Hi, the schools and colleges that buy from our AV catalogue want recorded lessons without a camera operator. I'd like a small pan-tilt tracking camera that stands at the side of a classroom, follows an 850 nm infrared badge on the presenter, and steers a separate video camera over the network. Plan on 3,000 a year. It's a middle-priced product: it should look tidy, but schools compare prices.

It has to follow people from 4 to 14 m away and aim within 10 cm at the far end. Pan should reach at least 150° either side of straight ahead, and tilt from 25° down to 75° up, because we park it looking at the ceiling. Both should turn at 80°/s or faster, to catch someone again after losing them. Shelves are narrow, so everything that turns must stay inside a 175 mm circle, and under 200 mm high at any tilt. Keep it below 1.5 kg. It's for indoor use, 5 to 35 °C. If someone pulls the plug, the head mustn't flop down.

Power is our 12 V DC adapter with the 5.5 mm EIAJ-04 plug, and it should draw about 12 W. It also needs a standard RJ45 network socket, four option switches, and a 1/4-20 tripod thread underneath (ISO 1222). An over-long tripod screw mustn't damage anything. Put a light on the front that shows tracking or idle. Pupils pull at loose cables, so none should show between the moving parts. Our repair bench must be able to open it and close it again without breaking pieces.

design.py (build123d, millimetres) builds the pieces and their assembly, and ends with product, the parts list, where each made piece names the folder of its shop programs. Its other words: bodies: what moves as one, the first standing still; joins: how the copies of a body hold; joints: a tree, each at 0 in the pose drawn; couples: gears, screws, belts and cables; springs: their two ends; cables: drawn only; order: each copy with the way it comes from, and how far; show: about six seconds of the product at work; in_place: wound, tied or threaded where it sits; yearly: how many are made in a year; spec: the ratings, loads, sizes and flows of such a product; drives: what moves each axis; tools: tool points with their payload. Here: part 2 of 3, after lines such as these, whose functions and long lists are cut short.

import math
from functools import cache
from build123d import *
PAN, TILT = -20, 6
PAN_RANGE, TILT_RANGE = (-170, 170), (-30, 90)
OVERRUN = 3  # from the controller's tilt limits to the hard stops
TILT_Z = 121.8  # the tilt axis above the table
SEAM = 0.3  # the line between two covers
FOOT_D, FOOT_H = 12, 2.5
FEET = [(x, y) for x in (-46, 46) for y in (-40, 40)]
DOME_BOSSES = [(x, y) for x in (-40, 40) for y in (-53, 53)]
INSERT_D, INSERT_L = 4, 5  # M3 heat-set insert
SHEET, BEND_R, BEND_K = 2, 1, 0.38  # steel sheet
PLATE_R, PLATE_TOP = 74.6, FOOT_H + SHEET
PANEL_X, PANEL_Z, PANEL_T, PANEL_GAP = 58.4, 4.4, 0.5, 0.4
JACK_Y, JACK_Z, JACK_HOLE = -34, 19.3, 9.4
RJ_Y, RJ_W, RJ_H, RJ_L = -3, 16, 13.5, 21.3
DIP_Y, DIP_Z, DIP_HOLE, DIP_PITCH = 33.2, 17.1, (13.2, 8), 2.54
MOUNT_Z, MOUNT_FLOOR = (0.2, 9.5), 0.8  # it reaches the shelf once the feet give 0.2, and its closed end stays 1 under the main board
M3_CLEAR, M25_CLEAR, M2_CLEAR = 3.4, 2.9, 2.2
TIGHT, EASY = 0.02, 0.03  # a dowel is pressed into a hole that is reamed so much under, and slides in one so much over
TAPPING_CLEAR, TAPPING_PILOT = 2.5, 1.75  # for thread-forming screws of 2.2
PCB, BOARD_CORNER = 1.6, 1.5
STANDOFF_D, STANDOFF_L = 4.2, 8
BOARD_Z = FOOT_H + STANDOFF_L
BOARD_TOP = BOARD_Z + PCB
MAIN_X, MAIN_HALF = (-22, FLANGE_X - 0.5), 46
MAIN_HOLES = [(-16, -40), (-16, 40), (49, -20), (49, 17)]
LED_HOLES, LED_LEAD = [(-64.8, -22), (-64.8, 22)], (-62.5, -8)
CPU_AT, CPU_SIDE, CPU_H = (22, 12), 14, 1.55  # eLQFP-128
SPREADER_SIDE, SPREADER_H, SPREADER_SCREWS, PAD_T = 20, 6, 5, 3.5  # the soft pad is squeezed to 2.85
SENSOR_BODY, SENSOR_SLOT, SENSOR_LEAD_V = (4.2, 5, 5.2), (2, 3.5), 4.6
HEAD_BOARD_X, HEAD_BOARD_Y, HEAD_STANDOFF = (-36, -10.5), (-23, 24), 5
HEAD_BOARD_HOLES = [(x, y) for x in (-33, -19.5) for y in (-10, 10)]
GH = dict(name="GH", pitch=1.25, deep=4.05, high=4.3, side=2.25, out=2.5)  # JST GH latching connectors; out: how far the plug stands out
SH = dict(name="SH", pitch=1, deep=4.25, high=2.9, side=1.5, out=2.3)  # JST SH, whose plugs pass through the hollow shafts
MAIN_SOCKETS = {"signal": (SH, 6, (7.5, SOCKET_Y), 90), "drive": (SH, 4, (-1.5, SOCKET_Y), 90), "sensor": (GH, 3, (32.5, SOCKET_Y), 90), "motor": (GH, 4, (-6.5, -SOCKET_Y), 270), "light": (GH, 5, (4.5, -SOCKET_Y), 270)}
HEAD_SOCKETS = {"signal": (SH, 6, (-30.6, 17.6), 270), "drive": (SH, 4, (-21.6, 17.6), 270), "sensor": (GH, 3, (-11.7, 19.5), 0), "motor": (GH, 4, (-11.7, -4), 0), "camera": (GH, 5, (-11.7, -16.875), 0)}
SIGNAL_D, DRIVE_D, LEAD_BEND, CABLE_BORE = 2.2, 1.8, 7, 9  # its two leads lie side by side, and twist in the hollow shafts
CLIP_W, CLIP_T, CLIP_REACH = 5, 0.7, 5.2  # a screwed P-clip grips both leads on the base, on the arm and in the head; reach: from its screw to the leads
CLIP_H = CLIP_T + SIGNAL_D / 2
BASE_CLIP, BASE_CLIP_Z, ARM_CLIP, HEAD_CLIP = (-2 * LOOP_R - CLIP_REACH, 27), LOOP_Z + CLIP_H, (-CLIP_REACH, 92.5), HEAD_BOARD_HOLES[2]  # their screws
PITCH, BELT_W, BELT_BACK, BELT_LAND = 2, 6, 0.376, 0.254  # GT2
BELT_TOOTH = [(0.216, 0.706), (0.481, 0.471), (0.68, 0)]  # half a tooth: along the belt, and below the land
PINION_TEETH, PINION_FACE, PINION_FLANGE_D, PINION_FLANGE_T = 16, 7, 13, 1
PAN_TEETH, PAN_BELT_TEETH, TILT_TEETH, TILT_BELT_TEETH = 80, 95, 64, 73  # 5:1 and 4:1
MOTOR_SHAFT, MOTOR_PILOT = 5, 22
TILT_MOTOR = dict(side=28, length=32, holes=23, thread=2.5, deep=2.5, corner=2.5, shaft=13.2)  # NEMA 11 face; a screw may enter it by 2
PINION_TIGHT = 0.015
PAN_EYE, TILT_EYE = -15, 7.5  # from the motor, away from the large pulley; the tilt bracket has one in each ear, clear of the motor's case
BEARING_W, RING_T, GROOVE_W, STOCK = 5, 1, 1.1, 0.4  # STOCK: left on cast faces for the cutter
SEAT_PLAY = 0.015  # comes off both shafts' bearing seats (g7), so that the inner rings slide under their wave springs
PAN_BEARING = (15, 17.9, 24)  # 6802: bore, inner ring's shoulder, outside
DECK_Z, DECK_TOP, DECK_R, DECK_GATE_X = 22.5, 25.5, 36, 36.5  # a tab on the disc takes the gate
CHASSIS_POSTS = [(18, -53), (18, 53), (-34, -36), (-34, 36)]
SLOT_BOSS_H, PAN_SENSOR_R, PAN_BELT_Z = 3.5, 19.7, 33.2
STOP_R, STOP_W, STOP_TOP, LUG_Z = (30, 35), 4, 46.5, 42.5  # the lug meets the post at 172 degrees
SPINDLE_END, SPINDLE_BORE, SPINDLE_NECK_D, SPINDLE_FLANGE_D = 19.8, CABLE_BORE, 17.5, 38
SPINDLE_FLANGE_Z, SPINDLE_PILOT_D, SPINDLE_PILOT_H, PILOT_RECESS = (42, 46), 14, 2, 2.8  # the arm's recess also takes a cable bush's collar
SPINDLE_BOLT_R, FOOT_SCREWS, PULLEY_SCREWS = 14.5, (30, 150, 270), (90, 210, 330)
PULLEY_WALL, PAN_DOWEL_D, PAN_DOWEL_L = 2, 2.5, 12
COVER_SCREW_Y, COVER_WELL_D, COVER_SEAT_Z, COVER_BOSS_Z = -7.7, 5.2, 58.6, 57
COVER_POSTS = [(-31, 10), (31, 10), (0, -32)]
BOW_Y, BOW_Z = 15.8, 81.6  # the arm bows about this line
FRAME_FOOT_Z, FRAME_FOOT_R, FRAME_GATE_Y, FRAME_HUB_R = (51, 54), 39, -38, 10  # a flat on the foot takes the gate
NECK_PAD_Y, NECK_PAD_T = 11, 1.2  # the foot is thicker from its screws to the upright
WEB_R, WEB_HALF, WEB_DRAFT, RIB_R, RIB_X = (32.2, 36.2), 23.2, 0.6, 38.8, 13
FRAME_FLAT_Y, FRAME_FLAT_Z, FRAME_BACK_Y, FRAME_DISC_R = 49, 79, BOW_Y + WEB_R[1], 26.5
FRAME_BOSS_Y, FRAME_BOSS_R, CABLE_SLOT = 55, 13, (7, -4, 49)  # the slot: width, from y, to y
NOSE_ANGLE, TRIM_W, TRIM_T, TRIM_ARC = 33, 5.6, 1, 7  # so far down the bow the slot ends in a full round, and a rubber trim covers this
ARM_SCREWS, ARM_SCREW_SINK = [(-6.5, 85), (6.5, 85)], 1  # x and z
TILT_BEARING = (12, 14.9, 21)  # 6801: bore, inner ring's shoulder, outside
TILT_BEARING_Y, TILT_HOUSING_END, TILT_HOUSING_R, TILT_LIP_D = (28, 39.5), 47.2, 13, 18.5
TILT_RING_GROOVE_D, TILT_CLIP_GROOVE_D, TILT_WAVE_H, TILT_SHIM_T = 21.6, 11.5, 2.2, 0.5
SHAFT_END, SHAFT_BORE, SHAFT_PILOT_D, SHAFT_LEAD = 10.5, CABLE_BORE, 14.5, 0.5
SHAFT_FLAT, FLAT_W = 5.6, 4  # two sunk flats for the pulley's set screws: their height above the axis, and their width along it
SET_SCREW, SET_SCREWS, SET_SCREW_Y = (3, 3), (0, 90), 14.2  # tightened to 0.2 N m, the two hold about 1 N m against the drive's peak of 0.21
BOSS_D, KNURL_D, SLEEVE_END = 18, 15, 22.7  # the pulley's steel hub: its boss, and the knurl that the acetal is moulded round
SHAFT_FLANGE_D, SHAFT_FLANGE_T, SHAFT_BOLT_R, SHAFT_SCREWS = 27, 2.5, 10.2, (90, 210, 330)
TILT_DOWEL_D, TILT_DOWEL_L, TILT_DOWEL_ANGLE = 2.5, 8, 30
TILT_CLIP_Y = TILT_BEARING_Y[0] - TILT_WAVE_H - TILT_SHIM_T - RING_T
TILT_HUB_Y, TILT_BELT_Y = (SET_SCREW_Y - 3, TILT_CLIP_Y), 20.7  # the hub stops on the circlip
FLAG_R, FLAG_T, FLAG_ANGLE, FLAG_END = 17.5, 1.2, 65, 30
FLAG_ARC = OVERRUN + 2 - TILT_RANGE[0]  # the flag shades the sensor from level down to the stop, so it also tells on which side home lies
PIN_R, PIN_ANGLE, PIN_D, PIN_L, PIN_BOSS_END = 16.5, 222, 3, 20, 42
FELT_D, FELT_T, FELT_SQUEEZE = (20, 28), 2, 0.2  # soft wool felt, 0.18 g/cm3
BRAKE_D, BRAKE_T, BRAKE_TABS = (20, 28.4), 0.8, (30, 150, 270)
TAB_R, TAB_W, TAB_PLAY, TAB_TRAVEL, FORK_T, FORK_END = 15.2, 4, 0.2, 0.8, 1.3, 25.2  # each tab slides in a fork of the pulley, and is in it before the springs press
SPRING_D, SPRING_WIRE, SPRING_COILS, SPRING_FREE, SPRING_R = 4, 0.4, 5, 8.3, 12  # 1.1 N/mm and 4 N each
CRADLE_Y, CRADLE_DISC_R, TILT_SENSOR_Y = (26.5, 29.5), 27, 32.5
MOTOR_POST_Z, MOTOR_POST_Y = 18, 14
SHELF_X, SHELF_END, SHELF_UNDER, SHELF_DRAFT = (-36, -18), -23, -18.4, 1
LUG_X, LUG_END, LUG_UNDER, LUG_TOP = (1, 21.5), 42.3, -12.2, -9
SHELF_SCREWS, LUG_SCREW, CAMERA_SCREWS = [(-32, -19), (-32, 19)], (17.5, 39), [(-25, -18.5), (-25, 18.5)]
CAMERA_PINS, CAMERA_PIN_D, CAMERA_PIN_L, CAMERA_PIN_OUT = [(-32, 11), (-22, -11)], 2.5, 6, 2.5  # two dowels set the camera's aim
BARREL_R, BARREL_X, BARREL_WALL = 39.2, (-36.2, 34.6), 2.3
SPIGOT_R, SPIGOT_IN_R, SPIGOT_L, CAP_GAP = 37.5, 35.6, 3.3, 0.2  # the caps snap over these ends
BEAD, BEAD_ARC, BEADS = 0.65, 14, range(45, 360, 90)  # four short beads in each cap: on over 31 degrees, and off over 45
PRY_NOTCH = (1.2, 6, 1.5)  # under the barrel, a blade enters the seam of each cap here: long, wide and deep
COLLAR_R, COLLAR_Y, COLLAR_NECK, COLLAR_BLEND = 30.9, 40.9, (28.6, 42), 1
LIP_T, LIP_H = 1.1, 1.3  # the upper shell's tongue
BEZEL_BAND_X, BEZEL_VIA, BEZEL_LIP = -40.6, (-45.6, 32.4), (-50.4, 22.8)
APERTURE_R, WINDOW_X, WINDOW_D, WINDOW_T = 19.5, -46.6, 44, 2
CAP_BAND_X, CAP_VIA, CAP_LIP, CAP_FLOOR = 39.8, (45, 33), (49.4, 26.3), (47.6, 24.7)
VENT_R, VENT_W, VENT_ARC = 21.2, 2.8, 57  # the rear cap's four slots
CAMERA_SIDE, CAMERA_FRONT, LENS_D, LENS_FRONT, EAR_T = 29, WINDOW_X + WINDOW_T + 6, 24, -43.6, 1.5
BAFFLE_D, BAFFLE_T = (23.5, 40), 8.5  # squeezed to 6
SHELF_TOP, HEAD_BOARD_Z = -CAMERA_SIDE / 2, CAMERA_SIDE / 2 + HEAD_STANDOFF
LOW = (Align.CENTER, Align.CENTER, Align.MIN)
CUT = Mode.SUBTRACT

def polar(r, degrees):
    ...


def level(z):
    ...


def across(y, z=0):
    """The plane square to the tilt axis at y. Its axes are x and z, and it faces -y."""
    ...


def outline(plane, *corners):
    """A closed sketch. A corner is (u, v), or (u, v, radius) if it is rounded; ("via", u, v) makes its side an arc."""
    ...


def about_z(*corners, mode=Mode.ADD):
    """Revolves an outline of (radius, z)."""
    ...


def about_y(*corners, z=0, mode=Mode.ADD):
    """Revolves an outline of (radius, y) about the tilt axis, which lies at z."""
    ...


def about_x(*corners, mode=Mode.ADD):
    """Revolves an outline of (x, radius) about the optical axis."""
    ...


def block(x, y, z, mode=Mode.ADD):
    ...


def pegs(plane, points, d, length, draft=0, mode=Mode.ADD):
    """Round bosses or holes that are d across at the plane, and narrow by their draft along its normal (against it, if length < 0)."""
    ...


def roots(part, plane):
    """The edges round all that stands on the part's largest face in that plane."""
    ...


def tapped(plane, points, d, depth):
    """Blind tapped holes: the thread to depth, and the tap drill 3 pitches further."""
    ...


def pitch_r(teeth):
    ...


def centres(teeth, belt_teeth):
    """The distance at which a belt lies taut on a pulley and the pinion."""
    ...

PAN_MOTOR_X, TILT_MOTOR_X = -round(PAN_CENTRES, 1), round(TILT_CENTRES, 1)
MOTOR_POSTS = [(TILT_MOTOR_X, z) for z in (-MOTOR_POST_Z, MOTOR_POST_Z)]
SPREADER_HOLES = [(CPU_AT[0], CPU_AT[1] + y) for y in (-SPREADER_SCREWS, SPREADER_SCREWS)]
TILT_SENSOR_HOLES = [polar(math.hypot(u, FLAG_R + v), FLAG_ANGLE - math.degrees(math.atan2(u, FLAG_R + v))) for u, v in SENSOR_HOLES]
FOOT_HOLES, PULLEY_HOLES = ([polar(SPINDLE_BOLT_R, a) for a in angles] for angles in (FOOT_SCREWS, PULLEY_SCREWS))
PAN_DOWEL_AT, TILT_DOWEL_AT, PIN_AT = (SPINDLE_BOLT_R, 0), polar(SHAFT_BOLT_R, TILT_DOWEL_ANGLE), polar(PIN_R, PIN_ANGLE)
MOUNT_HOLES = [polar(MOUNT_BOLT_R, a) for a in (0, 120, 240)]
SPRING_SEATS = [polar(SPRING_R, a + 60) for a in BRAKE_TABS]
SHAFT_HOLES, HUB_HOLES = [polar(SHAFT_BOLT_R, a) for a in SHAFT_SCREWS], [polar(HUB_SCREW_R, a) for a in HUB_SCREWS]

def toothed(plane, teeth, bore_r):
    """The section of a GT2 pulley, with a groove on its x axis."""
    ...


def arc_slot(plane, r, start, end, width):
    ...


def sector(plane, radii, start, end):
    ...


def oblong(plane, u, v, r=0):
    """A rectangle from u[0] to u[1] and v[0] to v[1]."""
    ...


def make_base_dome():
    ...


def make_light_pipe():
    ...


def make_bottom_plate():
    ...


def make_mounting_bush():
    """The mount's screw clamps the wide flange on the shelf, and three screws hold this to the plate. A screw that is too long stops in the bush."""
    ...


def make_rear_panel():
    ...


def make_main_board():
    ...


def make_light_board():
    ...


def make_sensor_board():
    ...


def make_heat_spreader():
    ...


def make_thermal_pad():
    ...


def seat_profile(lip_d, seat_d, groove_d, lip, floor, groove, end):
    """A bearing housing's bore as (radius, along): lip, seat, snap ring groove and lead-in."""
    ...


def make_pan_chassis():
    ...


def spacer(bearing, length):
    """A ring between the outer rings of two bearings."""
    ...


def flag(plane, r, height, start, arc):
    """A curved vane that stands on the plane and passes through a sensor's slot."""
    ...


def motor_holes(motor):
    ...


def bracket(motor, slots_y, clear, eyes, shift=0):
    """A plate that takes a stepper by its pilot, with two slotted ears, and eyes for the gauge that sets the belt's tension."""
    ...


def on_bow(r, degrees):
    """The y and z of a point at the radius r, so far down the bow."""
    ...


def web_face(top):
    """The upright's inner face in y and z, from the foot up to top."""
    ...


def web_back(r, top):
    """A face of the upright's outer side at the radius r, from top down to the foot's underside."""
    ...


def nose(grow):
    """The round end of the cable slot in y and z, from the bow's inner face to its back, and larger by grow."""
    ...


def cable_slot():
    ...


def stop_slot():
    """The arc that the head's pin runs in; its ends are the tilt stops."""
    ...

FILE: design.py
@cache
def frame_casting():
    (under, foot), seat, top = FRAME_FOOT_Z, SPINDLE_FLANGE_Z[1] - STOCK, TILT_Z + FRAME_DISC_R + 2
    start = web_face(top)[0][0]
    with BuildPart() as sides:  # the upright as seen along the tilt axis
        extrude(oblong(across(start), (-WEB_HALF, WEB_HALF), (40, TILT_Z)), 30, dir=(0, 1, 0), taper=2)
        pegs(across(start, TILT_Z), [(0, 0)], 2 * FRAME_DISC_R + 1.2, -30, 2)
    with BuildPart() as upright:
        extrude(outline(Plane.YZ, (start, under), *web_face(top), *web_back(WEB_R[1], top)), 30, both=True)
        add(sides.part, mode=Mode.INTERSECT)
    with BuildPart() as ribs:
        for x in (-RIB_X, RIB_X):
            extrude(oblong(across(start + 1), (x - 2, x + 2), (40, TILT_Z - 21), 1.5), 24, dir=(0, 1, 0), taper=2)
        extrude(outline(Plane.YZ, *web_back(RIB_R, top), *web_back(WEB_R[1] - 1, top)[::-1]), 30, both=True, mode=Mode.INTERSECT)
    with BuildPart() as frame:
        corner = math.sqrt(FRAME_FOOT_R**2 - 20**2)
        extrude(outline(level(under), (WEB_HALF, start), (-WEB_HALF, start), (-WEB_HALF, 20, 2), (-corner, 20, 3), ("via", 0, -FRAME_FOOT_R), (corner, 20, 3), (WEB_HALF, 20, 2)), foot - under, dir=(0, 0, 1))
        block((-15, 15), (-FRAME_FOOT_R - 1, FRAME_GATE_Y), FRAME_FOOT_Z, CUT)
        add(upright.part)
        add(ribs.part)
        pegs(across(FRAME_BACK_Y, TILT_Z), [(0, 0)], 2 * FRAME_BOSS_R + 0.3, FRAME_BACK_Y - FRAME_BOSS_Y - STOCK, 3)
        pegs(level(under), [(0, 0)], 2 * FRAME_HUB_R + 0.4, seat - under, 2)
        pegs(level(under), FOOT_HOLES, 7.4, seat - under, 2)
        for angle in FOOT_SCREWS:
            extrude(oblong(Plane((0, 0, under), x_dir=(*polar(1, angle), 0), z_dir=(0, 0, 1)), (FRAME_HUB_R - 1.5, SPINDLE_BOLT_R - 2), (-2, 2)), under - seat, dir=(0, 0, -1), taper=2)
        extrude(oblong(level(under), (-STOP_R[1], -STOP_R[0]), (-STOP_W / 2, STOP_W / 2), 1), under - LUG_Z, dir=(0, 0, -1), taper=2)  # the pan stop's lug
        pegs(level(foot), [(0, COVER_SCREW_Y)], 6, COVER_BOSS_Z - foot, 3)
        on_back = lambda p: abs(math.hypot(p.Y - BOW_Y, min(p.Z - BOW_Z, 0)) - WEB_R[1]) < 0.01 and abs(p.X) < RIB_X + 3 and under + 1 < p.Z < TILT_Z + FRAME_BOSS_R + 1
        fillet(frame.edges().filter_by(lambda edge: on_back(edge @ 0.5) and abs((edge @ 0.5).Z - BOW_Z) > 0.01), 0.6)  # the roots of the ribs and of the boss
        fillet(roots(frame, level(foot)) + roots(frame, Plane((0, 0, under), z_dir=(0, 0, -1))), 0.6)
        extrude(oblong(level(foot), (1 - WEB_HALF, WEB_HALF - 1), (NECK_PAD_Y, start + 4), 1), NECK_PAD_T, dir=(0, 0, 1), taper=10)
        pegs(level(seat), [(0, 0)], SPINDLE_PILOT_D - 2 * STOCK, SPINDLE_PILOT_H + STOCK, 4, CUT)
        pegs(level(foot), FOOT_HOLES, 2.9, seat - foot, 2, CUT)
        add(cable_slot(), mode=CUT)
        pegs(across(FRAME_BOSS_Y + STOCK, TILT_Z), [(0, 0)], SHAFT_PILOT_D - 1, 8, 3, CUT)
        extrude(stop_slot(), 4.5, dir=(0, -1, 0), taper=3, mode=CUT)
    return frame.part


def make_arm_frame():
    seat, flat = SPINDLE_FLANGE_Z[1], across(FRAME_FLAT_Y, TILT_Z)
    with BuildPart() as frame:
        add(frame_casting())
        pegs(level(seat), [(0, 0)], 40, -1, mode=CUT)  # the seat on the spindle
        about_z((0, seat), (SPINDLE_PILOT_D / 2 + 0.3, seat), (SPINDLE_PILOT_D / 2, seat + 0.3), (SPINDLE_PILOT_D / 2, seat + PILOT_RECESS), (0, seat + PILOT_RECESS), mode=CUT)
        pegs(level(seat), FOOT_HOLES, M3_CLEAR, 10, mode=CUT)
        pegs(level(seat), [PAN_DOWEL_AT], PAN_DOWEL_D + EASY, 10, mode=CUT)
        pegs(level(seat), COVER_POSTS, 2.5, 10, mode=CUT)
        tapped(level(COVER_BOSS_Z), [(0, COVER_SCREW_Y)], 2.5, 5.3)
        block((-40, 40), (40, FRAME_FLAT_Y), (FRAME_FLAT_Z, 160), CUT)  # the face toward the head
        pegs(across(FRAME_BOSS_Y, TILT_Z), [(0, 0)], 30, -1, mode=CUT)  # the seat of the tilt shaft
        r = SHAFT_PILOT_D / 2
        about_y((0, FRAME_FLAT_Y), (r, FRAME_FLAT_Y), (r, FRAME_BOSS_Y - 0.4), (r + 0.4, FRAME_BOSS_Y), (0, FRAME_BOSS_Y), z=TILT_Z, mode=CUT)
        pegs(flat, SHAFT_HOLES, 3, -7, mode=CUT)
        pegs(flat, [TILT_DOWEL_AT], TILT_DOWEL_D - TIGHT, -7, mode=CUT)
        pegs(flat, HUB_HOLES, TAPPING_CLEAR, -7, mode=CUT)
        pegs(across(FRAME_FLAT_Y), ARM_SCREWS, TAPPING_CLEAR, -7, mode=CUT)
        pegs(across(FRAME_FLAT_Y), ARM_SCREWS, 5, -ARM_SCREW_SINK, mode=CUT)
        pegs(across(FRAME_FLAT_Y), [ARM_CLIP], 2, -7, mode=CUT)
    return frame.part


# ================================================================ tilt joint
def radial(degrees, r, y):
    """The plane square to a radius of the tilt axis, at r. It faces outward, and its x axis runs along y."""
    x, z = polar(1, degrees)
    return Plane((r * x, y, r * z), x_dir=(0, 1, 0), z_dir=(x, 0, z))


def shaft_profile():
    """The tilt shaft's outside from its end in the head, as (radius, y)."""
    r, pilot, flange = (TILT_BEARING[0] - SEAT_PLAY) / 2, SHAFT_PILOT_D / 2 - 0.01, SHAFT_FLANGE_D / 2
    shoulder, groove, top = TILT_BEARING_Y[1] + BEARING_W, TILT_CLIP_Y, FRAME_BOSS_Y + SHAFT_FLANGE_T
    return [(r - SHAFT_LEAD, SHAFT_END), (r, SHAFT_END + SHAFT_LEAD), (r, groove), (TILT_CLIP_GROOVE_D / 2, groove), (TILT_CLIP_GROOVE_D / 2, groove + GROOVE_W), (r, groove + GROOVE_W), (r, shoulder),
            (pilot - 0.3, shoulder), (pilot, shoulder + 0.3), (pilot, FRAME_BOSS_Y), (flange - 0.3, FRAME_BOSS_Y), (flange, FRAME_BOSS_Y + 0.3), (flange, top - 0.3), (flange - 0.3, top)]


def make_tilt_shaft():
    bore, top = SHAFT_BORE / 2, FRAME_BOSS_Y + SHAFT_FLANGE_T
    with BuildPart() as shaft:
        about_y(*shaft_profile(), (bore + 0.5, top), (bore, top - 0.5), (bore, SHAFT_END + 0.3), (bore + 0.3, SHAFT_END))
        for angle in SET_SCREWS:
            with Locations(radial(angle, SHAFT_FLAT, SET_SCREW_Y)):
                Box(FLAT_W, TILT_BEARING[0], 1, align=LOW, mode=CUT)
        pegs(across(top), SHAFT_HOLES, M3_CLEAR, SHAFT_FLANGE_T, mode=CUT)
        pegs(across(top), [TILT_DOWEL_AT], TILT_DOWEL_D + EASY, SHAFT_FLANGE_T, mode=CUT)
    return shaft.part


def make_tilt_spacer():
    return spacer(TILT_BEARING, TILT_BEARING_Y[1] - TILT_BEARING_Y[0] - BEARING_W)


TILT_RIM_Y = (TILT_BELT_Y - PINION_FACE / 2, TILT_BELT_Y + PINION_FACE / 2)
TILT_WEB_Y = TILT_RIM_Y[0] + PULLEY_WALL  # the face that the springs stand on
BRAKE_Y = CRADLE_Y[0] - FELT_T + FELT_SQUEEZE - BRAKE_T  # the brake plate's back
TAB_END = TILT_WEB_Y + TAB_TRAVEL


def tilt_hub_profile():
    """The hub's outside from its boss's end, as (radius, y)."""
    (start, end), boss, knurl, shoulder = TILT_HUB_Y, BOSS_D / 2, KNURL_D / 2, TILT_RIM_Y[0]
    return [(boss - 0.3, start), (boss, start + 0.3), (boss, shoulder), (knurl, shoulder), (knurl, end - 0.3), (knurl - 0.3, end)]


def make_tilt_hub():
    """A slip fit on the shaft. Its screws meet both flats in one position only, which clocks the home flag."""
    (start, end), bore = TILT_HUB_Y, (TILT_BEARING[0] + EASY) / 2
    with BuildPart() as hub:
        about_y(*tilt_hub_profile(), (bore + 0.3, end), (bore, end - 0.3), (bore, start + 0.3), (bore + 0.3, start))
        for angle in SET_SCREWS:
            pegs(radial(angle, BOSS_D / 2, SET_SCREW_Y), [(0, 0)], SET_SCREW[0], -BOSS_D / 2, mode=CUT)
    return hub.part


def make_tilt_pulley():
    """A cup that is moulded round its hub. It carries the home flag, and the pegs and forks for the brake."""
    (low, high), web, r, sleeve = TILT_RIM_Y, TILT_WEB_Y, pitch_r(TILT_TEETH), KNURL_D / 2 + PULLEY_WALL
    inside, fork = r - 2.6, TAB_W / 2 + TAB_PLAY
    with BuildPart() as pulley:
        extrude(toothed(across(low), TILT_TEETH, KNURL_D / 2), high - low, dir=(0, 1, 0))
        about_y((0, SLEEVE_END), (sleeve - 0.3, SLEEVE_END), (sleeve - 0.2, web, 0.5), (inside - 0.1, web, 0.5), (inside, high), (0, high), mode=CUT)
        pegs(across(web), SPRING_SEATS, SPRING_D - 2 * SPRING_WIRE - 0.2, web - SLEEVE_END, 2)
        for angle in BRAKE_TABS:
            x, z = polar(1, angle)
            for side in (-1, 1):
                extrude(oblong(Plane((0, web, 0), x_dir=(x, 0, z), z_dir=(0, 1, 0)), (BRAKE_D[1] / 2 + 0.3, inside + 0.2), sorted((side * fork, side * (fork + FORK_T)))), FORK_END - web, dir=(0, 1, 0), taper=0.6)
        add(flag(Plane((0, web, 0), x_dir=(1, 0, 0), z_dir=(0, 1, 0)), FLAG_R, FLAG_END - web, -FLAG_ANGLE - FLAG_ARC, FLAG_ARC))
    return pulley.part


def brake_outline(reach):
    """The brake plate's ring, with its tabs as far out as reach."""
    with BuildSketch() as flat:
        Circle(BRAKE_D[1] / 2)
        for angle in BRAKE_TABS:
            with Locations(Rot(0, 0, angle)):
                Rectangle(reach, TAB_W, align=(Align.MIN, Align.CENTER))
        Circle(BRAKE_D[0] / 2, mode=CUT)
    return flat.sketch


def make_brake_plate():
    """The felt rubs on its underside, and its tabs stand up."""
    bend, top = TAB_R - BRAKE_T, BRAKE_Y + BRAKE_T - TAB_END
    with BuildPart() as plate:
        extrude(brake_outline(bend), BRAKE_T, dir=(0, 0, 1))
        for angle in BRAKE_TABS:
            section = Plane((*polar(bend, angle), 2 * BRAKE_T), x_dir=(*polar(1, angle), 0), z_dir=(*polar(1, angle - 90), 0))
            extrude(sector(section, (BRAKE_T, 2 * BRAKE_T), -90, 0), TAB_W / 2, both=True)
            extrude(oblong(section, (BRAKE_T, 2 * BRAKE_T), (0, top - 2 * BRAKE_T)), TAB_W / 2, both=True)
    return plate.part


def make_brake_spring():
    return washer((SPRING_D - 2 * SPRING_WIRE, SPRING_D), BRAKE_Y - TILT_WEB_Y)


def washer(diameters, thickness):
    with BuildPart() as ring:
        Cylinder(diameters[1] / 2, thickness, align=LOW)
        Cylinder(diameters[0] / 2, thickness, align=LOW, mode=CUT)
    return ring.part


def make_friction_washer():
    return washer(FELT_D, FELT_T)


def cradle_outline():
    """The cradle's plate, with the arc that the home flag swings in."""
    rear, high, front = TILT_MOTOR_X + 3.4, MOTOR_POST_Z + 3.3, SHELF_X[0] - 0.2
    with BuildSketch(across(CRADLE_Y[0])) as plate:
        add(outline(Plane.XY, (front, SHELF_UNDER - 0.2), (-8, SHELF_UNDER - 0.2, 4), (2, -15, 4), (16, -15, 4), (TILT_MOTOR_X - 4, -high, 3), (rear, -high, 3), (rear, high, 3), (polar(CRADLE_DISC_R, 52)[0], high),
                    ("via", *polar(CRADLE_DISC_R, 110)), (*polar(CRADLE_DISC_R, 170), 6), (front, -10, 3)))
        add(arc_slot(Plane.XY, FLAG_R, FLAG_ANGLE + TILT_RANGE[0] - OVERRUN - 3, FLAG_ANGLE + FLAG_ARC + TILT_RANGE[1] + OVERRUN - 4, 6), mode=CUT)
        with Locations(Rot(0, 0, FLAG_ANGLE) * Pos(FLAG_R + 3, 0)):
            RectangleRounded(7, 6.4, 1, mode=CUT)  # for the sensor's lead
    return plate.sketch


def shelf():
    """What the camera stands on, as cast."""
    with BuildPart() as finger:
        extrude(oblong(across(CRADLE_Y[0]), SHELF_X, (SHELF_UNDER, SHELF_TOP + 1.2)), CRADLE_Y[0] - SHELF_END, dir=(0, -1, 0), taper=SHELF_DRAFT)
    return finger.part


def shell_lug():
    with BuildPart() as lug:
        extrude(oblong(across(CRADLE_Y[1]), LUG_X, (LUG_UNDER, LUG_TOP + 0.7)), LUG_END - CRADLE_Y[1], dir=(0, 1, 0), taper=1.5)
    return lug.part


@cache
def cradle_casting():
    inner, outer = CRADLE_Y
    with BuildPart() as cradle:
        extrude(cradle_outline(), outer - inner, dir=(0, 1, 0), taper=2)
        about_y((0, outer), (TILT_HOUSING_R + 0.45, outer), (TILT_HOUSING_R, TILT_HOUSING_END + STOCK), (0, TILT_HOUSING_END + STOCK))
        add(shelf())
        add(shell_lug())
        pegs(across(inner), MOTOR_POSTS, 6.2, inner - MOTOR_POST_Y + STOCK, 1.5)
        with BuildSketch(across(outer)):
            with Locations(Rot(0, 0, PIN_ANGLE)):
                SlotCenterPoint((PIN_R - 3, 0), (PIN_R, 0), 6.2)
        extrude(amount=outer - PIN_BOSS_END, taper=1.5)
        fillet(roots(cradle, Plane((0, outer, 0), z_dir=(0, 1, 0))), 0.8)
        pegs(across(outer), TILT_SENSOR_HOLES, 4.6, outer - TILT_SENSOR_Y, 3)
        pegs(across(PIN_BOSS_END), [PIN_AT], PIN_D - 0.4, 7, 1.5, CUT)
        about_y((0, inner), (TILT_LIP_D / 2 - STOCK, inner), (TILT_BEARING[2] / 2 - STOCK, TILT_HOUSING_END + STOCK), (0, TILT_HOUSING_END + STOCK), mode=CUT)
    return cradle.part


SHELF_FLAT_END = CRADLE_Y[0] - 1


def make_head_cradle():
    with BuildPart() as cradle:
        add(cradle_casting())
        pegs(across(TILT_HOUSING_END), [(0, 0)], 30, -1, mode=CUT)
        about_y(*seat_profile(TILT_LIP_D, TILT_BEARING[2], TILT_RING_GROOVE_D, CRADLE_Y[0], TILT_BEARING_Y[0], TILT_BEARING_Y[1] + BEARING_W, TILT_HOUSING_END), mode=CUT)
        pegs(across(PIN_BOSS_END), [PIN_AT], PIN_D - TIGHT, PIN_BOSS_END - CRADLE_Y[0], mode=CUT)
        pegs(across(TILT_SENSOR_Y), TILT_SENSOR_HOLES, 2, 7, mode=CUT)
        pegs(across(MOTOR_POST_Y), MOTOR_POSTS, 8, 1, mode=CUT)
        tapped(across(MOTOR_POST_Y), MOTOR_POSTS, 2.5, 7)
        block((SHELF_X[0] - 1, SHELF_X[1] + 1), (SHELF_END - 1, SHELF_FLAT_END), (SHELF_TOP, SHELF_TOP + 2), CUT)
        pegs(level(SHELF_TOP), CAMERA_SCREWS, 2, -6, mode=CUT)
        pegs(level(SHELF_TOP), CAMERA_PINS, CAMERA_PIN_D - TIGHT, -6, mode=CUT)
        pegs(level(SHELF_TOP), SHELF_SCREWS, TAPPING_CLEAR, -6, mode=CUT)
        pegs(level(LUG_TOP), [LUG_SCREW], 7, 2, mode=CUT)
        pegs(level(LUG_TOP), [LUG_SCREW], TAPPING_CLEAR, -6, mode=CUT)
    return cradle.part


def make_tilt_motor_bracket():
    return bracket(TILT_MOTOR, MOTOR_POST_Z, M25_CLEAR, [(TILT_EYE, side * MOTOR_POST_Z) for side in (-1, 1)])


# ================================================================ head
def spigot(x, way):
    """An end of the barrel as (x, radius), from its shoulder outward: the groove for the cap's beads, a land and a lead-in."""
    along = [(0, BARREL_R), (0.26, SPIGOT_R - BEAD), (1.05, SPIGOT_R - BEAD), (1.05 + BEAD, SPIGOT_R), (1.95, SPIGOT_R), (SPIGOT_L - 0.18, SPIGOT_R - 0.7), (SPIGOT_L, SPIGOT_IN_R - 0.4)]
    return [(x + way * u, r) for u, r in along]

@cache
def barrel_skin():
    front, rear = BARREL_X
    with BuildPart() as skin:
        about_x((front - SPIGOT_L, 0), *spigot(front, -1)[::-1], *spigot(rear, 1), (rear + SPIGOT_L, 0))
        about_y((0, 0), (COLLAR_R, 0), (COLLAR_R, COLLAR_Y, 0.6), COLLAR_NECK, (COLLAR_NECK[0] - 2, COLLAR_NECK[1] + 0.24), (0, COLLAR_NECK[1] + 0.24))
        fillet(skin.edges().filter_by(GeomType.BSPLINE), COLLAR_BLEND)
        block((-4, 4), (COLLAR_NECK[1] - 0.5, COLLAR_NECK[1] + 0.2), (0.6 - COLLAR_NECK[0], COLLAR_NECK[0] - 0.6))  # a flat for each shell's gate
    return skin.part


@cache
def barrel_room():
    (front, rear), r = BARREL_X, BARREL_R - BARREL_WALL
    with BuildPart() as room:
        about_x((front - 6, 0), (front - 6, SPIGOT_IN_R), (front + 0.8, SPIGOT_IN_R - 0.2), (front + 2.5, r), (rear - 2, r), (rear - 0.6, SPIGOT_IN_R - 0.2), (rear + 6, SPIGOT_IN_R), (rear + 6, 0))
        about_y((0, 0), (COLLAR_R - BARREL_WALL, 0), (COLLAR_R - BARREL_WALL, COLLAR_Y - 1.4), (COLLAR_NECK[0] - 1.6, COLLAR_Y - 0.5), (COLLAR_NECK[0] - 1.6, COLLAR_Y + 3), (0, COLLAR_Y + 3))
    return room.part


def tongues(play, top):
    """Where the upper shell reaches into the lower one: along the barrel's seam and on both sides of the collar."""
    barrel, collar = BARREL_R - BARREL_WALL, COLLAR_R - BARREL_WALL
    with BuildPart() as lips:
        block((BARREL_X[0] + 4 - play, BARREL_X[1] - 4 + play), (-barrel - LIP_T - play, -barrel + 5 * play), (-LIP_H, top))
        for side in (-1, 1):
            block((side * (collar - 5 * play), side * (collar + LIP_T + play)), (barrel + 0.05 - 10 * play, COLLAR_Y - 2 + play), (-LIP_H, top))
    return lips.part


def half_shell(side):
    with BuildPart() as shell:
        add(barrel_skin())
        add(barrel_room(), mode=CUT)
        split(bisect_by=level(side * SEAM / 2), keep=Keep.TOP if side > 0 else Keep.BOTTOM)
    return shell.part


KEY_W = 3  # a key in each cap enters a notch in the upper shell


def key_notches():
    with BuildPart() as notches:
        for x, way in zip(BARREL_X, (-1, 1)):
            block((x + way * 1.8, x + way * 5), (-KEY_W / 2 - 0.1, KEY_W / 2 + 0.1), (SPIGOT_IN_R - 1, BARREL_R))
    return notches.part


def make_upper_shell():
    with BuildPart() as shell:
        add(half_shell(1))
        add(tongues(0, SEAM / 2))
        add(key_notches(), mode=CUT)
    return shell.part


def make_lower_shell():
    with BuildPart() as bosses:
        pegs(level(SHELF_UNDER + 1.5), SHELF_SCREWS, 4.6, -22, -0.7)
        pegs(level(LUG_UNDER + 1), [LUG_SCREW], 4.6, -18, -0.7)
        for x, y in SHELF_SCREWS:
            extrude(oblong(level(SHELF_UNDER - 3), (x - 0.5, x + 0.5), sorted((y + math.copysign(1.5, y), math.copysign(34, y)))), 16, dir=(0, 0, -1), taper=-0.7)
        add([shelf(), shell_lug()], mode=CUT)
        add(barrel_room(), mode=Mode.INTERSECT)
    with BuildPart() as shell:
        add(half_shell(-1))
        add(tongues(0.1, 0), mode=CUT)
        for x, way in zip(BARREL_X, (-1, 1)):
            block((x - way * PRY_NOTCH[0], x + way), (-PRY_NOTCH[1] / 2, PRY_NOTCH[1] / 2), (-BARREL_R - 1, PRY_NOTCH[2] - BARREL_R), CUT)
        add(bosses.part)
        pegs(level(SHELF_UNDER + 1.5), SHELF_SCREWS, TAPPING_PILOT + 0.1, -13.5, 0.55, CUT)
        pegs(level(LUG_UNDER + 1), [LUG_SCREW], TAPPING_PILOT + 0.1, -9, 0.55, CUT)
    return shell.part


def cap_mouth(x, way):
    """A cap's band as (x, radius), from its inner corner to the outer edge of its mouth."""
    return [(x + way * (SPIGOT_L + 0.05), SPIGOT_R), (x + way * CAP_GAP, SPIGOT_R + 0.1), (x + way * CAP_GAP, BARREL_R)]


def cap_beads(x, way):
    tip, root = SPIGOT_R + 0.05 - BEAD, SPIGOT_R + 0.15
    for middle in BEADS:
        section = outline(Plane.XY.rotated((middle - BEAD_ARC / 2, 0, 0)), *[(x + way * u, r) for u, r in ((CAP_GAP + 0.05, root), (0.55, tip), (1, tip), (1 + root - tip, root))])
        revolve(section, Axis.X, BEAD_ARC)


def cap_key(x, way):
    block((x + way * 2, x + way * 6.2), (-KEY_W / 2, KEY_W / 2), (SPIGOT_IN_R - 0.4, SPIGOT_R - 1))
    block((x + way * 2, x + way * (SPIGOT_L + 0.4)), (-KEY_W / 2, KEY_W / 2), (SPIGOT_R - 1.2, SPIGOT_R + 0.3))


def make_front_bezel():
    lip_x, lip_r = BEZEL_LIP
    seat = WINDOW_D / 2 + 0.15
    with BuildPart() as bezel:
        about_x(*cap_mouth(BARREL_X[0], -1), (BEZEL_BAND_X, BARREL_R - 0.15, 0.8), ("via", *BEZEL_VIA), (lip_x, lip_r, 0.5), (lip_x, lip_r - 1.4, 0.4), (WINDOW_X - 1, APERTURE_R + 0.1), (WINDOW_X, APERTURE_R),
                (WINDOW_X, seat), (WINDOW_X + 1.2, seat), (WINDOW_X + 1.6, seat + 0.4), (WINDOW_X + 1.6, seat + 1.4), (WINDOW_X - 0.7, seat + 1.6, 0.3), ("via", BEZEL_VIA[0] + 1.7, BEZEL_VIA[1] - 1.1))
        cap_beads(BARREL_X[0], -1)
        cap_key(BARREL_X[0], -1)
    return bezel.part


def make_rear_cap():
    (lip_x, lip_r), (floor_x, floor_r) = CAP_LIP, CAP_FLOOR
    with BuildPart() as cap:
        about_x(*cap_mouth(BARREL_X[1], 1), (CAP_BAND_X, BARREL_R - 0.15, 0.8), ("via", *CAP_VIA), (lip_x, lip_r, 0.6), (lip_x, floor_r + 0.5, 0.4), (floor_x, floor_r, 0.5), (floor_x, 0), (floor_x - 2, 0),
                (floor_x - 2, floor_r + 3.6, 1), ("via", CAP_VIA[0] - 1.7, CAP_VIA[1] - 1.3))
        for middle in range(45, 360, 90):
            extrude(arc_slot(Plane.YZ.offset(floor_x), VENT_R, middle - VENT_ARC / 2, middle + VENT_ARC / 2, VENT_W), 2, dir=(-1, 0, 0), taper=3, mode=CUT)
        cap_beads(BARREL_X[1], 1)
        cap_key(BARREL_X[1], 1)
    return cap.part


def make_infrared_window():
    with BuildPart() as window:
        Cylinder(WINDOW_D / 2, WINDOW_T, align=LOW)
    return window.part


def make_light_baffle():
    return washer(BAFFLE_D, BAFFLE_T)


# ================================================================ bought parts
def make_screw(d, length, head_d, head_h, form):
    """form: a "cap" or "button" head with a hexagon socket, or a "pan" or "tapping" head with a cross recess."""
    tip, point = (0.8 * d, 0.1 * d) if form == "tapping" else (0.12 * d, 0.38 * d)
    head = [(head_d / 2, head_h, 0.25)] if form == "cap" else [(head_d / 2, head_h * (0.15 if form == "button" else 0.45)), ("via", head_d * 0.4, head_h * (0.6 if form == "button" else 0.82)), (head_d * 0.24, head_h)]
    with BuildPart() as screw:
        about_z((0, -length), (point, -length), (d / 2, tip - length), (d / 2, 0), (head_d / 2, 0), *head, (0, head_h))
        with BuildSketch(level(head_h)):
            if form in ("cap", "button"):
                RegularPolygon((0.4 if form == "cap" else 0.32) * d, 6, major_radius=False)
            else:
                Rectangle(0.9 * d, 0.22 * d)
                Rectangle(0.22 * d, 0.9 * d)
        extrude(amount=-0.55 * head_h, mode=CUT)
    return screw.part


def make_countersunk_screw(d, length, head_d):
    head_h = (head_d - d) / 2
    with BuildPart() as screw:
        about_z((0, -length), (0.38 * d, -length), (d / 2, 0.12 * d - length), (d / 2, -head_h), (head_d / 2, 0), (0, 0))
        with BuildSketch():
            RegularPolygon(0.3 * d, 6, major_radius=False)
        extrude(amount=-0.7 * head_h, mode=CUT)
    return screw.part


def make_set_screw(d, length):
    with BuildPart() as screw:
        about_z((0, -length), (0.38 * d, -length), (d / 2, 0.12 * d - length), (d / 2, 0), (0, 0))
        with BuildSketch():
            RegularPolygon(d / 4, 6, major_radius=False)
        extrude(amount=-0.4 * length, mode=CUT)
    return screw.part


def make_dowel(d, length):
    with BuildPart() as pin:
        Cylinder(d / 2, length, align=LOW)
        chamfer(pin.edges().filter_by(GeomType.CIRCLE), d / 10)
    return pin.part


def make_foot():
    with BuildPart() as foot:
        pegs(Plane.XY, [(0, 0)], FOOT_D, -FOOT_H, 20)
    return foot.part


def make_insert():
    with BuildPart() as insert:
        about_z((1.5, 0), (INSERT_D / 2, 0), (INSERT_D / 2, -INSERT_L), (1.5, -INSERT_L))
    return insert.part


def make_cable_bush():
    r = CABLE_BORE / 2
    with BuildPart() as bush:
        about_z((r - 0.5, -5), (r - 0.1, -5), (r + 0.15, -4), (r + 0.15, 0), (r + 1.2, 0), (r + 1.2, 0.6), (r - 0.5, 0.6, 0.5))
    return bush.part


def make_edge_trim():
    """A U section, as it lies round the end of the arm's cable slot."""
    leg = lambda r: [("via", *on_bow(r, NOSE_ANGLE - TRIM_ARC / 2)), on_bow(r, NOSE_ANGLE - TRIM_ARC)]
    around = lambda grow: [*leg(WEB_R[0] - grow)[::-1], *nose(grow), *leg(WEB_R[1] + grow)]
    with BuildPart() as trim:
        extrude(outline(Plane.YZ, *around(TRIM_T), *around(0)[::-1]), TRIM_W / 2, both=True)
    return trim.part


def make_harness_clip():
    """A P-clip as its screw draws it shut round both leads, which run along y."""
    with BuildPart() as clip:
        extrude(oblong(Plane.XY, (-CLIP_W / 2, CLIP_REACH), (-CLIP_W / 2, CLIP_W / 2)), 2 * CLIP_T, dir=(0, 0, 1))
        for wall, mode in ((CLIP_T, Mode.ADD), (0, CUT)):
            with BuildSketch(across(0, CLIP_H)):
                with Locations((CLIP_REACH, 0)):
                    SlotOverall(SIGNAL_D + DRIVE_D + 2 * wall, SIGNAL_D + 2 * wall)
            extrude(amount=CLIP_W / 2, both=True, mode=mode)
        pegs(Plane.XY, [(0, 0)], M2_CLEAR, 2 * CLIP_T, mode=CUT)
    return clip.part


def make_hexagon_standoff():
    with BuildPart() as standoff:
        with BuildSketch():
            RegularPolygon(2, 6, major_radius=False)
        extrude(amount=HEAD_STANDOFF)
        pegs(Plane.XY, [(0, 0)], 2, -3)
        pegs(level(HEAD_STANDOFF), [(0, 0)], 2, -3.5, mode=CUT)
    return standoff.part


def make_inner_ring(bearing):
    return washer(bearing[:2], BEARING_W)


def make_outer_ring(bearing):
    with BuildPart() as ring:
        add(washer((bearing[1] + 0.4, bearing[2]), BEARING_W))
        chamfer(ring.edges().filter_by(GeomType.CIRCLE).group_by(SortBy.RADIUS)[-1], 0.3)
        for z, depth in ((0, 0.3), (BEARING_W, -0.3)):  # the shields lie back from the faces
            pegs(level(z), [(0, 0)], bearing[2] - 2.8, depth, mode=CUT)
    return ring.part


def make_wave_washer(bore, outside, sheet, high):
    wave = lambda r: Edge.make_spline([(*polar(r, a), (high - sheet) / 2 * (1 + polar(1, 3 * a)[0])) for a in range(0, 360, 10)], periodic=True)
    with BuildPart() as spring:
        extrude(Face.make_surface_from_curves(wave(bore / 2), wave(outside / 2)), amount=sheet, dir=(0, 0, 1))
    return spring.part


def make_circlip(groove_d, lug, back, gap):
    r = groove_d / 2
    with BuildPart() as ring:
        with BuildSketch():
            with Locations((0, 0.2 * back)):
                Circle(r + 0.8 * back)
            with Locations((0, -0.6 * r)):
                Rectangle(gap + 6.4, r + lug, align=(Align.CENTER, Align.MAX))
            Circle(r + lug, mode=Mode.INTERSECT)
            Circle(r, mode=CUT)
            Rectangle(gap, r + 2 * lug, align=(Align.CENTER, Align.MAX), mode=CUT)
            with Locations(*[(side * (gap / 2 + 1.6), -math.sqrt((r + lug - 1.6) ** 2 - (gap / 2 + 1.6) ** 2)) for side in (-1, 1)]):
                Circle(0.8, mode=CUT)
        extrude(amount=RING_T)
    return ring.part


def make_snap_ring(groove_d):
    with BuildPart() as ring:
        extrude(sector(Plane.XY, (groove_d / 2 - 1.75, groove_d / 2), 12, 348), RING_T, dir=(0, 0, 1))
    return ring.part


def make_stepper_case(motor):
    with BuildPart() as case:
        with Locations((0, 0, -motor["length"])):
            Box(motor["side"], motor["side"], motor["length"], align=LOW)
        chamfer(case.edges().filter_by(Axis.Z), motor["corner"])
        pegs(Plane.XY, [(0, 0)], MOTOR_PILOT, 2)
        pegs(level(2), [(0, 0)], MOTOR_SHAFT + 0.2, -2 - motor["length"], mode=CUT)  # both end bells are open
        pegs(level(-3), [(0, 0)], 0.55 * motor["side"] + 0.4, 6 - motor["length"], mode=CUT)
        pegs(Plane.XY, motor_holes(motor), motor["thread"], -motor["deep"], mode=CUT)
    return case.part


def make_stepper_rotor(motor):
    r, top, back = 0.275 * motor["side"], motor["shaft"], -motor["length"]
    with BuildPart() as rotor:
        about_z((0, back), (MOTOR_SHAFT / 2, back), (MOTOR_SHAFT / 2, back + 3.1), (r, back + 3.1), (r, -3.1), (MOTOR_SHAFT / 2, -3.1), (MOTOR_SHAFT / 2, top - 0.3), (MOTOR_SHAFT / 2 - 0.3, top), (0, top))
    return rotor.part


def make_pinion():
    """The motor's maker presses it on until the ram meets the shaft's end. The shaft's rear end stands on an anvil, so the bearings carry nothing."""
    bore = (MOTOR_SHAFT - PINION_TIGHT) / 2
    with BuildPart() as pinion:
        extrude(toothed(level(-PINION_FACE / 2), PINION_TEETH, bore), PINION_FACE, dir=(0, 0, 1))
        for z in (-PINION_FACE / 2 - PINION_FLANGE_T, PINION_FACE / 2):
            about_z((bore, z), (PINION_FLANGE_D / 2, z), (PINION_FLANGE_D / 2, z + PINION_FLANGE_T), (bore, z + PINION_FLANGE_T))
    return pinion.part


def belt_layout(teeth, distance, groove):
    """For a large pulley with a groove at that angle: the belt's lean, its first tooth's place, and the angle of a groove of the pinion."""
    large, small = pitch_r(teeth), pitch_r(PINION_TEETH)
    lean = math.asin((large - small) / distance)
    first = (math.pi / 2 - lean - math.radians(groove)) * large % PITCH
    return lean, first, math.degrees(math.pi / 2 - lean - (first - distance * math.cos(lean)) / small)


def make_belt(teeth, belt_teeth, groove):
    """The large pulley turns about the origin, and the pinion lies along x."""
    large, small, distance = pitch_r(teeth), pitch_r(PINION_TEETH), centres(teeth, belt_teeth)
    lean, first, _ = belt_layout(teeth, distance, groove)
    run, wrap, start = distance * math.cos(lean), small * (math.pi - 2 * lean), math.pi / 2 - lean

    def point(s, out):
        s %= belt_teeth * PITCH
        if s < run:
            x, r, angle, on = 0, large, start, s
        elif s < run + wrap:
            x, r, angle, on = distance, small, start - (s - run) / small, 0
        elif s < 2 * run + wrap:
            x, r, angle, on = distance, small, -start, s - run - wrap
        else:
            x, r, angle, on = 0, large, -start - (s - 2 * run - wrap) / large, 0
        return x + (r + out) * math.cos(angle) + on * math.sin(angle), (r + out) * math.sin(angle) - on * math.cos(angle)

    tooth = [(-u, depth) for u, depth in BELT_TOOTH[::-1]] + BELT_TOOTH
    with BuildPart() as belt:
        back = [point(s, BELT_BACK) for s in (0, run, run + wrap, 2 * run + wrap)]
        extrude(outline(level(-BELT_W / 2), back[0], back[1], ("via", distance + small + BELT_BACK, 0), back[2], back[3], ("via", -large - BELT_BACK, 0)), BELT_W, dir=(0, 0, 1))
        with BuildSketch(level(-BELT_W / 2)):
            Polygon(*[point(first + k * PITCH + u, -BELT_LAND - depth) for k in range(belt_teeth) for u, depth in tooth][::-1], align=None)
        extrude(amount=BELT_W, mode=CUT)
    return belt.part


def make_interrupter():
    width, length, height = SENSOR_BODY
    with BuildPart() as fork:
        Box(width, length, height, align=LOW)
        block((-width, width), (-SENSOR_SLOT[0] / 2, SENSOR_SLOT[0] / 2), (height - SENSOR_SLOT[1], height), CUT)
    return fork.part


def make_processor():
    with BuildPart() as chip:
        Box(CPU_SIDE, CPU_SIDE, CPU_H, align=LOW)
        Box(CPU_SIDE + 2, CPU_SIDE - 1.6, 0.7, align=LOW)
        Box(CPU_SIDE - 1.6, CPU_SIDE + 2, 0.7, align=LOW)
    return chip.part


def socket_half(series, ways):
    return (ways - 1) * series["pitch"] / 2 + series["side"]


def make_socket(ways):
    """JST GH. Its mouth is at x = 0 and faces +x; a rib on its floor keys the plug, and a window in its roof takes the latch."""
    half, high = socket_half(GH, ways), GH["high"]
    with BuildPart() as socket:
        block((-GH["deep"], 0), (-half, half), (0, high))
        block((-3.2, 0), (-half + 0.8, half - 0.8), (0.6, high - 0.7), CUT)
        block((-3.2, 0), (half - 1.4, half - 0.8), (0.6, 1.1))
        block((-2.4, -1), (-1.1, 1.1), (high - 1, high), CUT)
    return socket.part


def make_plug(ways):
    half, top = socket_half(GH, ways) - 0.85, GH["high"] - 0.75
    with BuildPart() as plug:
        block((-3.2, GH["out"]), (-half, half), (0.65, top))
        block((-3.2, GH["out"]), (half - 0.65, half), (0.6, 1.2), CUT)
        block((-3.2, 0.5), (-1.5, 1.5), (top - 1.2, top - 0.5), CUT)
        extrude(outline(Plane.XZ, (-2.3, top), (-1.05, top), (-1.05, top + 0.4)), 1, both=True)
    return plug.part


def harness_nose(ways, mode, tight=0):
    """The part of a JST SH plug that its socket grips; a step along one edge keys it."""
    half = socket_half(SH, ways) - 0.7 + tight
    extrude(outline(Plane.YZ, (-half, 0.5), (half - 0.6, 0.5), (half - 0.6, 1), (half, 1), (half, SH["high"] - 0.5), (-half, SH["high"] - 0.5)), 2.7, dir=(-1, 0, 0), mode=mode)


def make_harness_socket(ways):
    half = socket_half(SH, ways)
    with BuildPart() as socket:
        block((-SH["deep"], 0), (-half, half), (0, SH["high"]))
        harness_nose(ways, CUT)
    return socket.part


def make_harness_plug(ways):
    half = socket_half(SH, ways) - 0.5
    with BuildPart() as plug:
        block((0, SH["out"]), (-half, half), (0.1, SH["high"]))
        harness_nose(ways, Mode.ADD, TIGHT)
    return plug.part


def jack_bore(start, depth):
    """The plug's opening (IEC 60603-7), latch down."""
    for half, low, high in ((5.9, 4.6, 11.5), (3.1, 2.6, 4.6), (2.05, 1.2, 2.6)):
        block((start - depth, start), (-half, half), (low, high), CUT)


def make_network_shield():
    with BuildPart() as shield:
        block((-RJ_L, 0), (-RJ_W / 2, RJ_W / 2), (0, RJ_H))
        block((-RJ_L + 0.25, -0.25), (-RJ_W / 2 + 0.25, RJ_W / 2 - 0.25), (0, RJ_H - 0.25), CUT)
        block((-1, 0), (-6.3, 6.3), (1.6, 11.8), CUT)
        block((-1, 0), (-2.5, 2.5), (0.5, 2), CUT)
        for side in (-1, 1):
            block((-0.25, 0), (side * 5.9, side * 6.3), (6.2, 8.4))  # the contact for the plug's screen
            for k in range(4):  # the slits beside its earthing fingers
                block((-3, 0), (side * (RJ_W / 2 - 0.5), side * RJ_W / 2), (2.8 + 2.6 * k, 3.2 + 2.6 * k), CUT)
    return shield.part


def make_network_socket():
    with BuildPart() as body:
        block((-RJ_L + 0.25, -0.25), (-RJ_W / 2 + 0.25, RJ_W / 2 - 0.25), (0, RJ_H - 0.25))
        jack_bore(0, 13)
        for k in range(8):  # the comb that guides the contacts
            block((-13, 0), ((k - 3.5) * 1.02 - 0.25, (k - 3.5) * 1.02 + 0.25), (11, 12.3), CUT)
        for side in (-1, 1):
            block((-2, 0), (side * 3.4, side * 6.2), (1.8, 3.6), CUT)
    return body.part


def make_network_lamp():
    with BuildPart() as lamp:
        block((-2, -0.2), (-1.4, 1.4), (1.8, 3.6))
    return lamp.part


def make_power_jack():
    """For an EIAJ-04 plug: 5.5 outside, with a centre pin of 1.0."""
    axis = JACK_Z - BOARD_TOP
    with BuildPart() as jack:
        block((-14, 0), (-4.5, 4.5), (0, axis + 4.4))
        pegs(Plane.YZ, [(0, axis)], 8.2, 2.4)
        pegs(Plane.YZ.offset(2.4), [(0, axis)], 5.9, -10, mode=CUT)
        pegs(Plane.YZ.offset(-7.6), [(0, axis)], 3.1, 9.2)
        pegs(Plane.YZ.offset(1.6), [(0, axis)], 1.1, -7, mode=CUT)
    return jack.part


DIP_WAYS = [(k - 1.5) * DIP_PITCH for k in range(4)]


def make_dip_switch():
    with BuildPart() as body:
        block((-10.8, 0), (-5.85, 5.85), (0, 8.6))
        block((-0.8, 0), (-5.85, 5.85), (0, 4.8), CUT)  # the face lies back under the levers' comb
        for y in DIP_WAYS:
            block((-2, 0), (y - 0.85, y + 0.85), (4.8, 8.2), CUT)
    return body.part


def make_dip_levers():
    with BuildPart() as levers:
        for y in DIP_WAYS:
            block((-2, 1.8), (y - 0.8, y + 0.8), (6.4, 8))
    return levers.part


def make_camera():
    half, rear = CAMERA_SIDE / 2, CAMERA_FRONT + CAMERA_SIDE
    with BuildPart() as camera:
        block((CAMERA_FRONT, rear), (-half, half), (-half, half))
        chamfer(camera.edges().filter_by(Axis.X).group_by(Axis.Z)[-1], 0.8)
        extrude(oblong(level(-half), (CAMERA_SCREWS[0][0] - 3, CAMERA_SCREWS[0][0] + 3), (CAMERA_SCREWS[0][1] - 3, CAMERA_SCREWS[1][1] + 3), 2), EAR_T, dir=(0, 0, 1))
        about_x((CAMERA_FRONT, 0), (CAMERA_FRONT, LENS_D / 2), (LENS_FRONT, LENS_D / 2, 0.5), (LENS_FRONT, 10), (LENS_FRONT + 2.5, 8), ("via", LENS_FRONT + 1.4, 4), (LENS_FRONT + 1, 0))
        pegs(level(-half), CAMERA_SCREWS, M2_CLEAR, EAR_T, mode=CUT)
        pegs(level(-half), CAMERA_PINS, CAMERA_PIN_D + EASY, CAMERA_PIN_OUT + 0.5, mode=CUT)
        pegs(level(half), HEAD_BOARD_HOLES, 2, -4, mode=CUT)
    return camera.part


# ================================================================ places
ARM = Rot(0, 0, PAN)
HUB = ARM * Pos(0, 0, TILT_Z)
HEAD = HUB * Rot(0, TILT, 0)
DOWN, INWARD, OUTWARD, REARWARD = Rot(180, 0, 0), Rot(90, 0, 0), Rot(-90, 0, 0), Rot(0, 90, 0)  # z turned to -z, -y, +y and +x
PAN_MOTOR_AT = Pos(PAN_MOTOR_X, 0, DECK_TOP)
TILT_MOTOR_AT = HEAD * Pos(TILT_MOTOR_X, MOTOR_POST_Y - SHEET, 0) * OUTWARD
PAN_BELT_AT, TILT_BELT_AT = Pos(0, 0, PAN_BELT_Z) * Rot(0, 0, 180), HEAD * Pos(0, TILT_BELT_Y, 0) * INWARD
PAN_SENSOR_AT = Pos(0, PAN_SENSOR_R, DECK_TOP)
TILT_SENSOR_AT = HEAD * Pos(0, TILT_SENSOR_Y + PCB, 0) * INWARD * Rot(0, 0, FLAG_ANGLE - 90) * Pos(0, FLAG_R)
RJ_AT, JACK_AT, DIP_AT = Pos(PANEL_X + 0.2, RJ_Y, BOARD_TOP), Pos(MAIN_X[1], JACK_Y, BOARD_TOP), Pos(MAIN_X[1] - 0.2, DIP_Y, BOARD_TOP)
CLIPS_AT = [Pos(*BASE_CLIP, BASE_CLIP_Z) * DOWN, ARM * Pos(ARM_CLIP[0], FRAME_BACK_Y, ARM_CLIP[1]) * OUTWARD, HEAD * Pos(*HEAD_CLIP, HEAD_BOARD_Z + PCB) * Rot(0, 0, 180)]
BUSHES_AT = [ARM * Pos(0, 0, SPINDLE_END) * DOWN, HUB * Pos(0, FRAME_BOSS_Y + SHAFT_FLANGE_T, 0) * OUTWARD, HUB * Pos(0, SHAFT_END, 0) * INWARD, ARM * Pos(0, 0, SPINDLE_FLANGE_Z[1] + SPINDLE_PILOT_H)]


def sockets_at(series, ways):
    """Where the sockets of one kind stand: on the main board, and on the interface board."""
    boards = ((Pos(0, 0, BOARD_TOP), MAIN_SOCKETS), (HEAD * Pos(0, 0, HEAD_BOARD_Z + PCB), HEAD_SOCKETS))
    return [top * Pos(*at) * Rot(0, 0, facing) for top, sockets in boards for *kind, at, facing in sockets.values() if kind == [series, ways]]


if __name__ == "__main__":
    m3x5, m3x6, m3x8 = (make_screw(3, length, 5.7, 1.65, "button") for length in (5, 6, 8))
    m25x4, m25x6 = (make_screw(2.5, length, 4.7, 1.4, "button") for length in (4, 6))
    m2x4, m2x6 = (make_screw(2, length, 4, 1.6, "pan") for length in (4, 6))
    mount_screw, camera_pin, clip, bush = make_countersunk_screw(2.5, 5, 5.6), make_dowel(CAMERA_PIN_D, CAMERA_PIN_L), make_harness_clip(), make_cable_bush()
    short_tapping, tapping = (make_screw(2.2, length, 4.2, 1.83, "tapping") for length in (6.5, 9.5))
    foot_screw, foot, insert, hexagon = make_screw(3, 12, 5.5, 3, "cap"), make_foot(), make_insert(), make_hexagon_standoff()
    standoff, pinion, sensor_board, interrupter, lamp = washer((3, STANDOFF_D), STANDOFF_L), make_pinion(), make_sensor_board(), make_interrupter(), make_network_lamp()
    pan_inner, pan_outer, tilt_inner, tilt_outer = (make(bearing) for bearing in (PAN_BEARING, TILT_BEARING) for make in (make_inner_ring, make_outer_ring))
    set_screw, brake_spring = make_set_screw(*SET_SCREW), make_brake_spring()
    sockets, plugs = ({ways: make(ways) for ways in (3, 4, 5)} for make in (make_socket, make_plug))
    harness_sockets, harness_plugs = ({ways: make(ways) for ways in (4, 6)} for make in (make_harness_socket, make_harness_plug))
    assembly = Compound(children=[
        Location() * make_base_dome(),  # Base dome-1
        Location() * make_light_pipe(),  # Light pipe-1
        Location() * make_bottom_plate(),  # Bottom plate-1
        Location() * make_rear_panel(),  # Rear panel-1
        *[Pos(x, y, FOOT_H) * foot for x, y in FEET],  # Foot
        Location() * make_mounting_bush(),  # Mounting bush-1
        *[Pos(x, y, MOUNT_Z[0] + 0.1) * DOWN * mount_screw for x, y in MOUNT_HOLES],  # Bush screw
        *[Pos(x, y, FOOT_H) * standoff for x, y in MAIN_HOLES + LED_HOLES],  # Standoff
        *[Pos(x, y, PLATE_TOP) * DOWN * insert for x, y in DOME_BOSSES],  # Insert
        *[Pos(x, y, FOOT_H) * DOWN * m3x6 for x, y in DOME_BOSSES],  # Dome screw
        *[Pos(x, y, FOOT_H) * DOWN * m3x8 for x, y in CHASSIS_POSTS],  # Chassis screw
        Pos(0, 0, BOARD_Z) * make_main_board(),  # Main board-1
        Pos(0, 0, BOARD_Z) * make_light_board(),  # Light board-1
        *[Pos(x, y, BOARD_TOP) * m3x6 for x, y in MAIN_HOLES + LED_HOLES],  # Board screw
        RJ_AT * make_network_socket(),  # Network socket-1
        RJ_AT * make_network_shield(),  # Network shield-1
        RJ_AT * Pos(0, -4.8) * lamp,  # Link lamp-1
        RJ_AT * Pos(0, 4.8) * lamp,  # Traffic lamp-1
        JACK_AT * make_power_jack(),  # Power jack-1
        DIP_AT * make_dip_switch(),  # DIP switch-1
        DIP_AT * make_dip_levers(),  # DIP levers-1
        Pos(*CPU_AT, BOARD_TOP) * make_processor(),  # Processor-1
        Pos(*CPU_AT, DECK_Z - SPREADER_H - PAD_T) * make_thermal_pad(),  # Thermal pad-1
        Pos(*CPU_AT, DECK_Z - SPREADER_H) * make_heat_spreader(),  # Heat spreader-1
        *[Pos(x, y, DECK_TOP) * m25x6 for x, y in SPREADER_HOLES],  # Spreader screw
        *[at * harness_sockets[6] for at in sockets_at(SH, 6)],  # Harness socket
        *[at * harness_plugs[6] for at in sockets_at(SH, 6)],  # Harness plug
        *[at * harness_sockets[4] for at in sockets_at(SH, 4)],  # Drive lead socket
        *[at * harness_plugs[4] for at in sockets_at(SH, 4)],  # Drive lead plug
        *[at * sockets[5] for at in sockets_at(GH, 5)],  # Five-way socket
        *[at * plugs[5] for at in sockets_at(GH, 5)],  # Five-way plug
        *[at * sockets[4] for at in sockets_at(GH, 4)],  # Four-way socket
        *[at * plugs[4] for at in sockets_at(GH, 4)],  # Four-way plug
        *[at * sockets[3] for at in sockets_at(GH, 3)],  # Three-way socket
        *[at * plugs[3] for at in sockets_at(GH, 3)],  # Three-way plug
        *[at * clip for at in CLIPS_AT],  # Harness clip
        *[at * Pos(0, 0, 2 * CLIP_T) * m2x6 for at in CLIPS_AT],  # Clip screw
        *[at * bush for at in BUSHES_AT],  # Cable bush
        Location() * make_pan_chassis(),  # Pan chassis-1
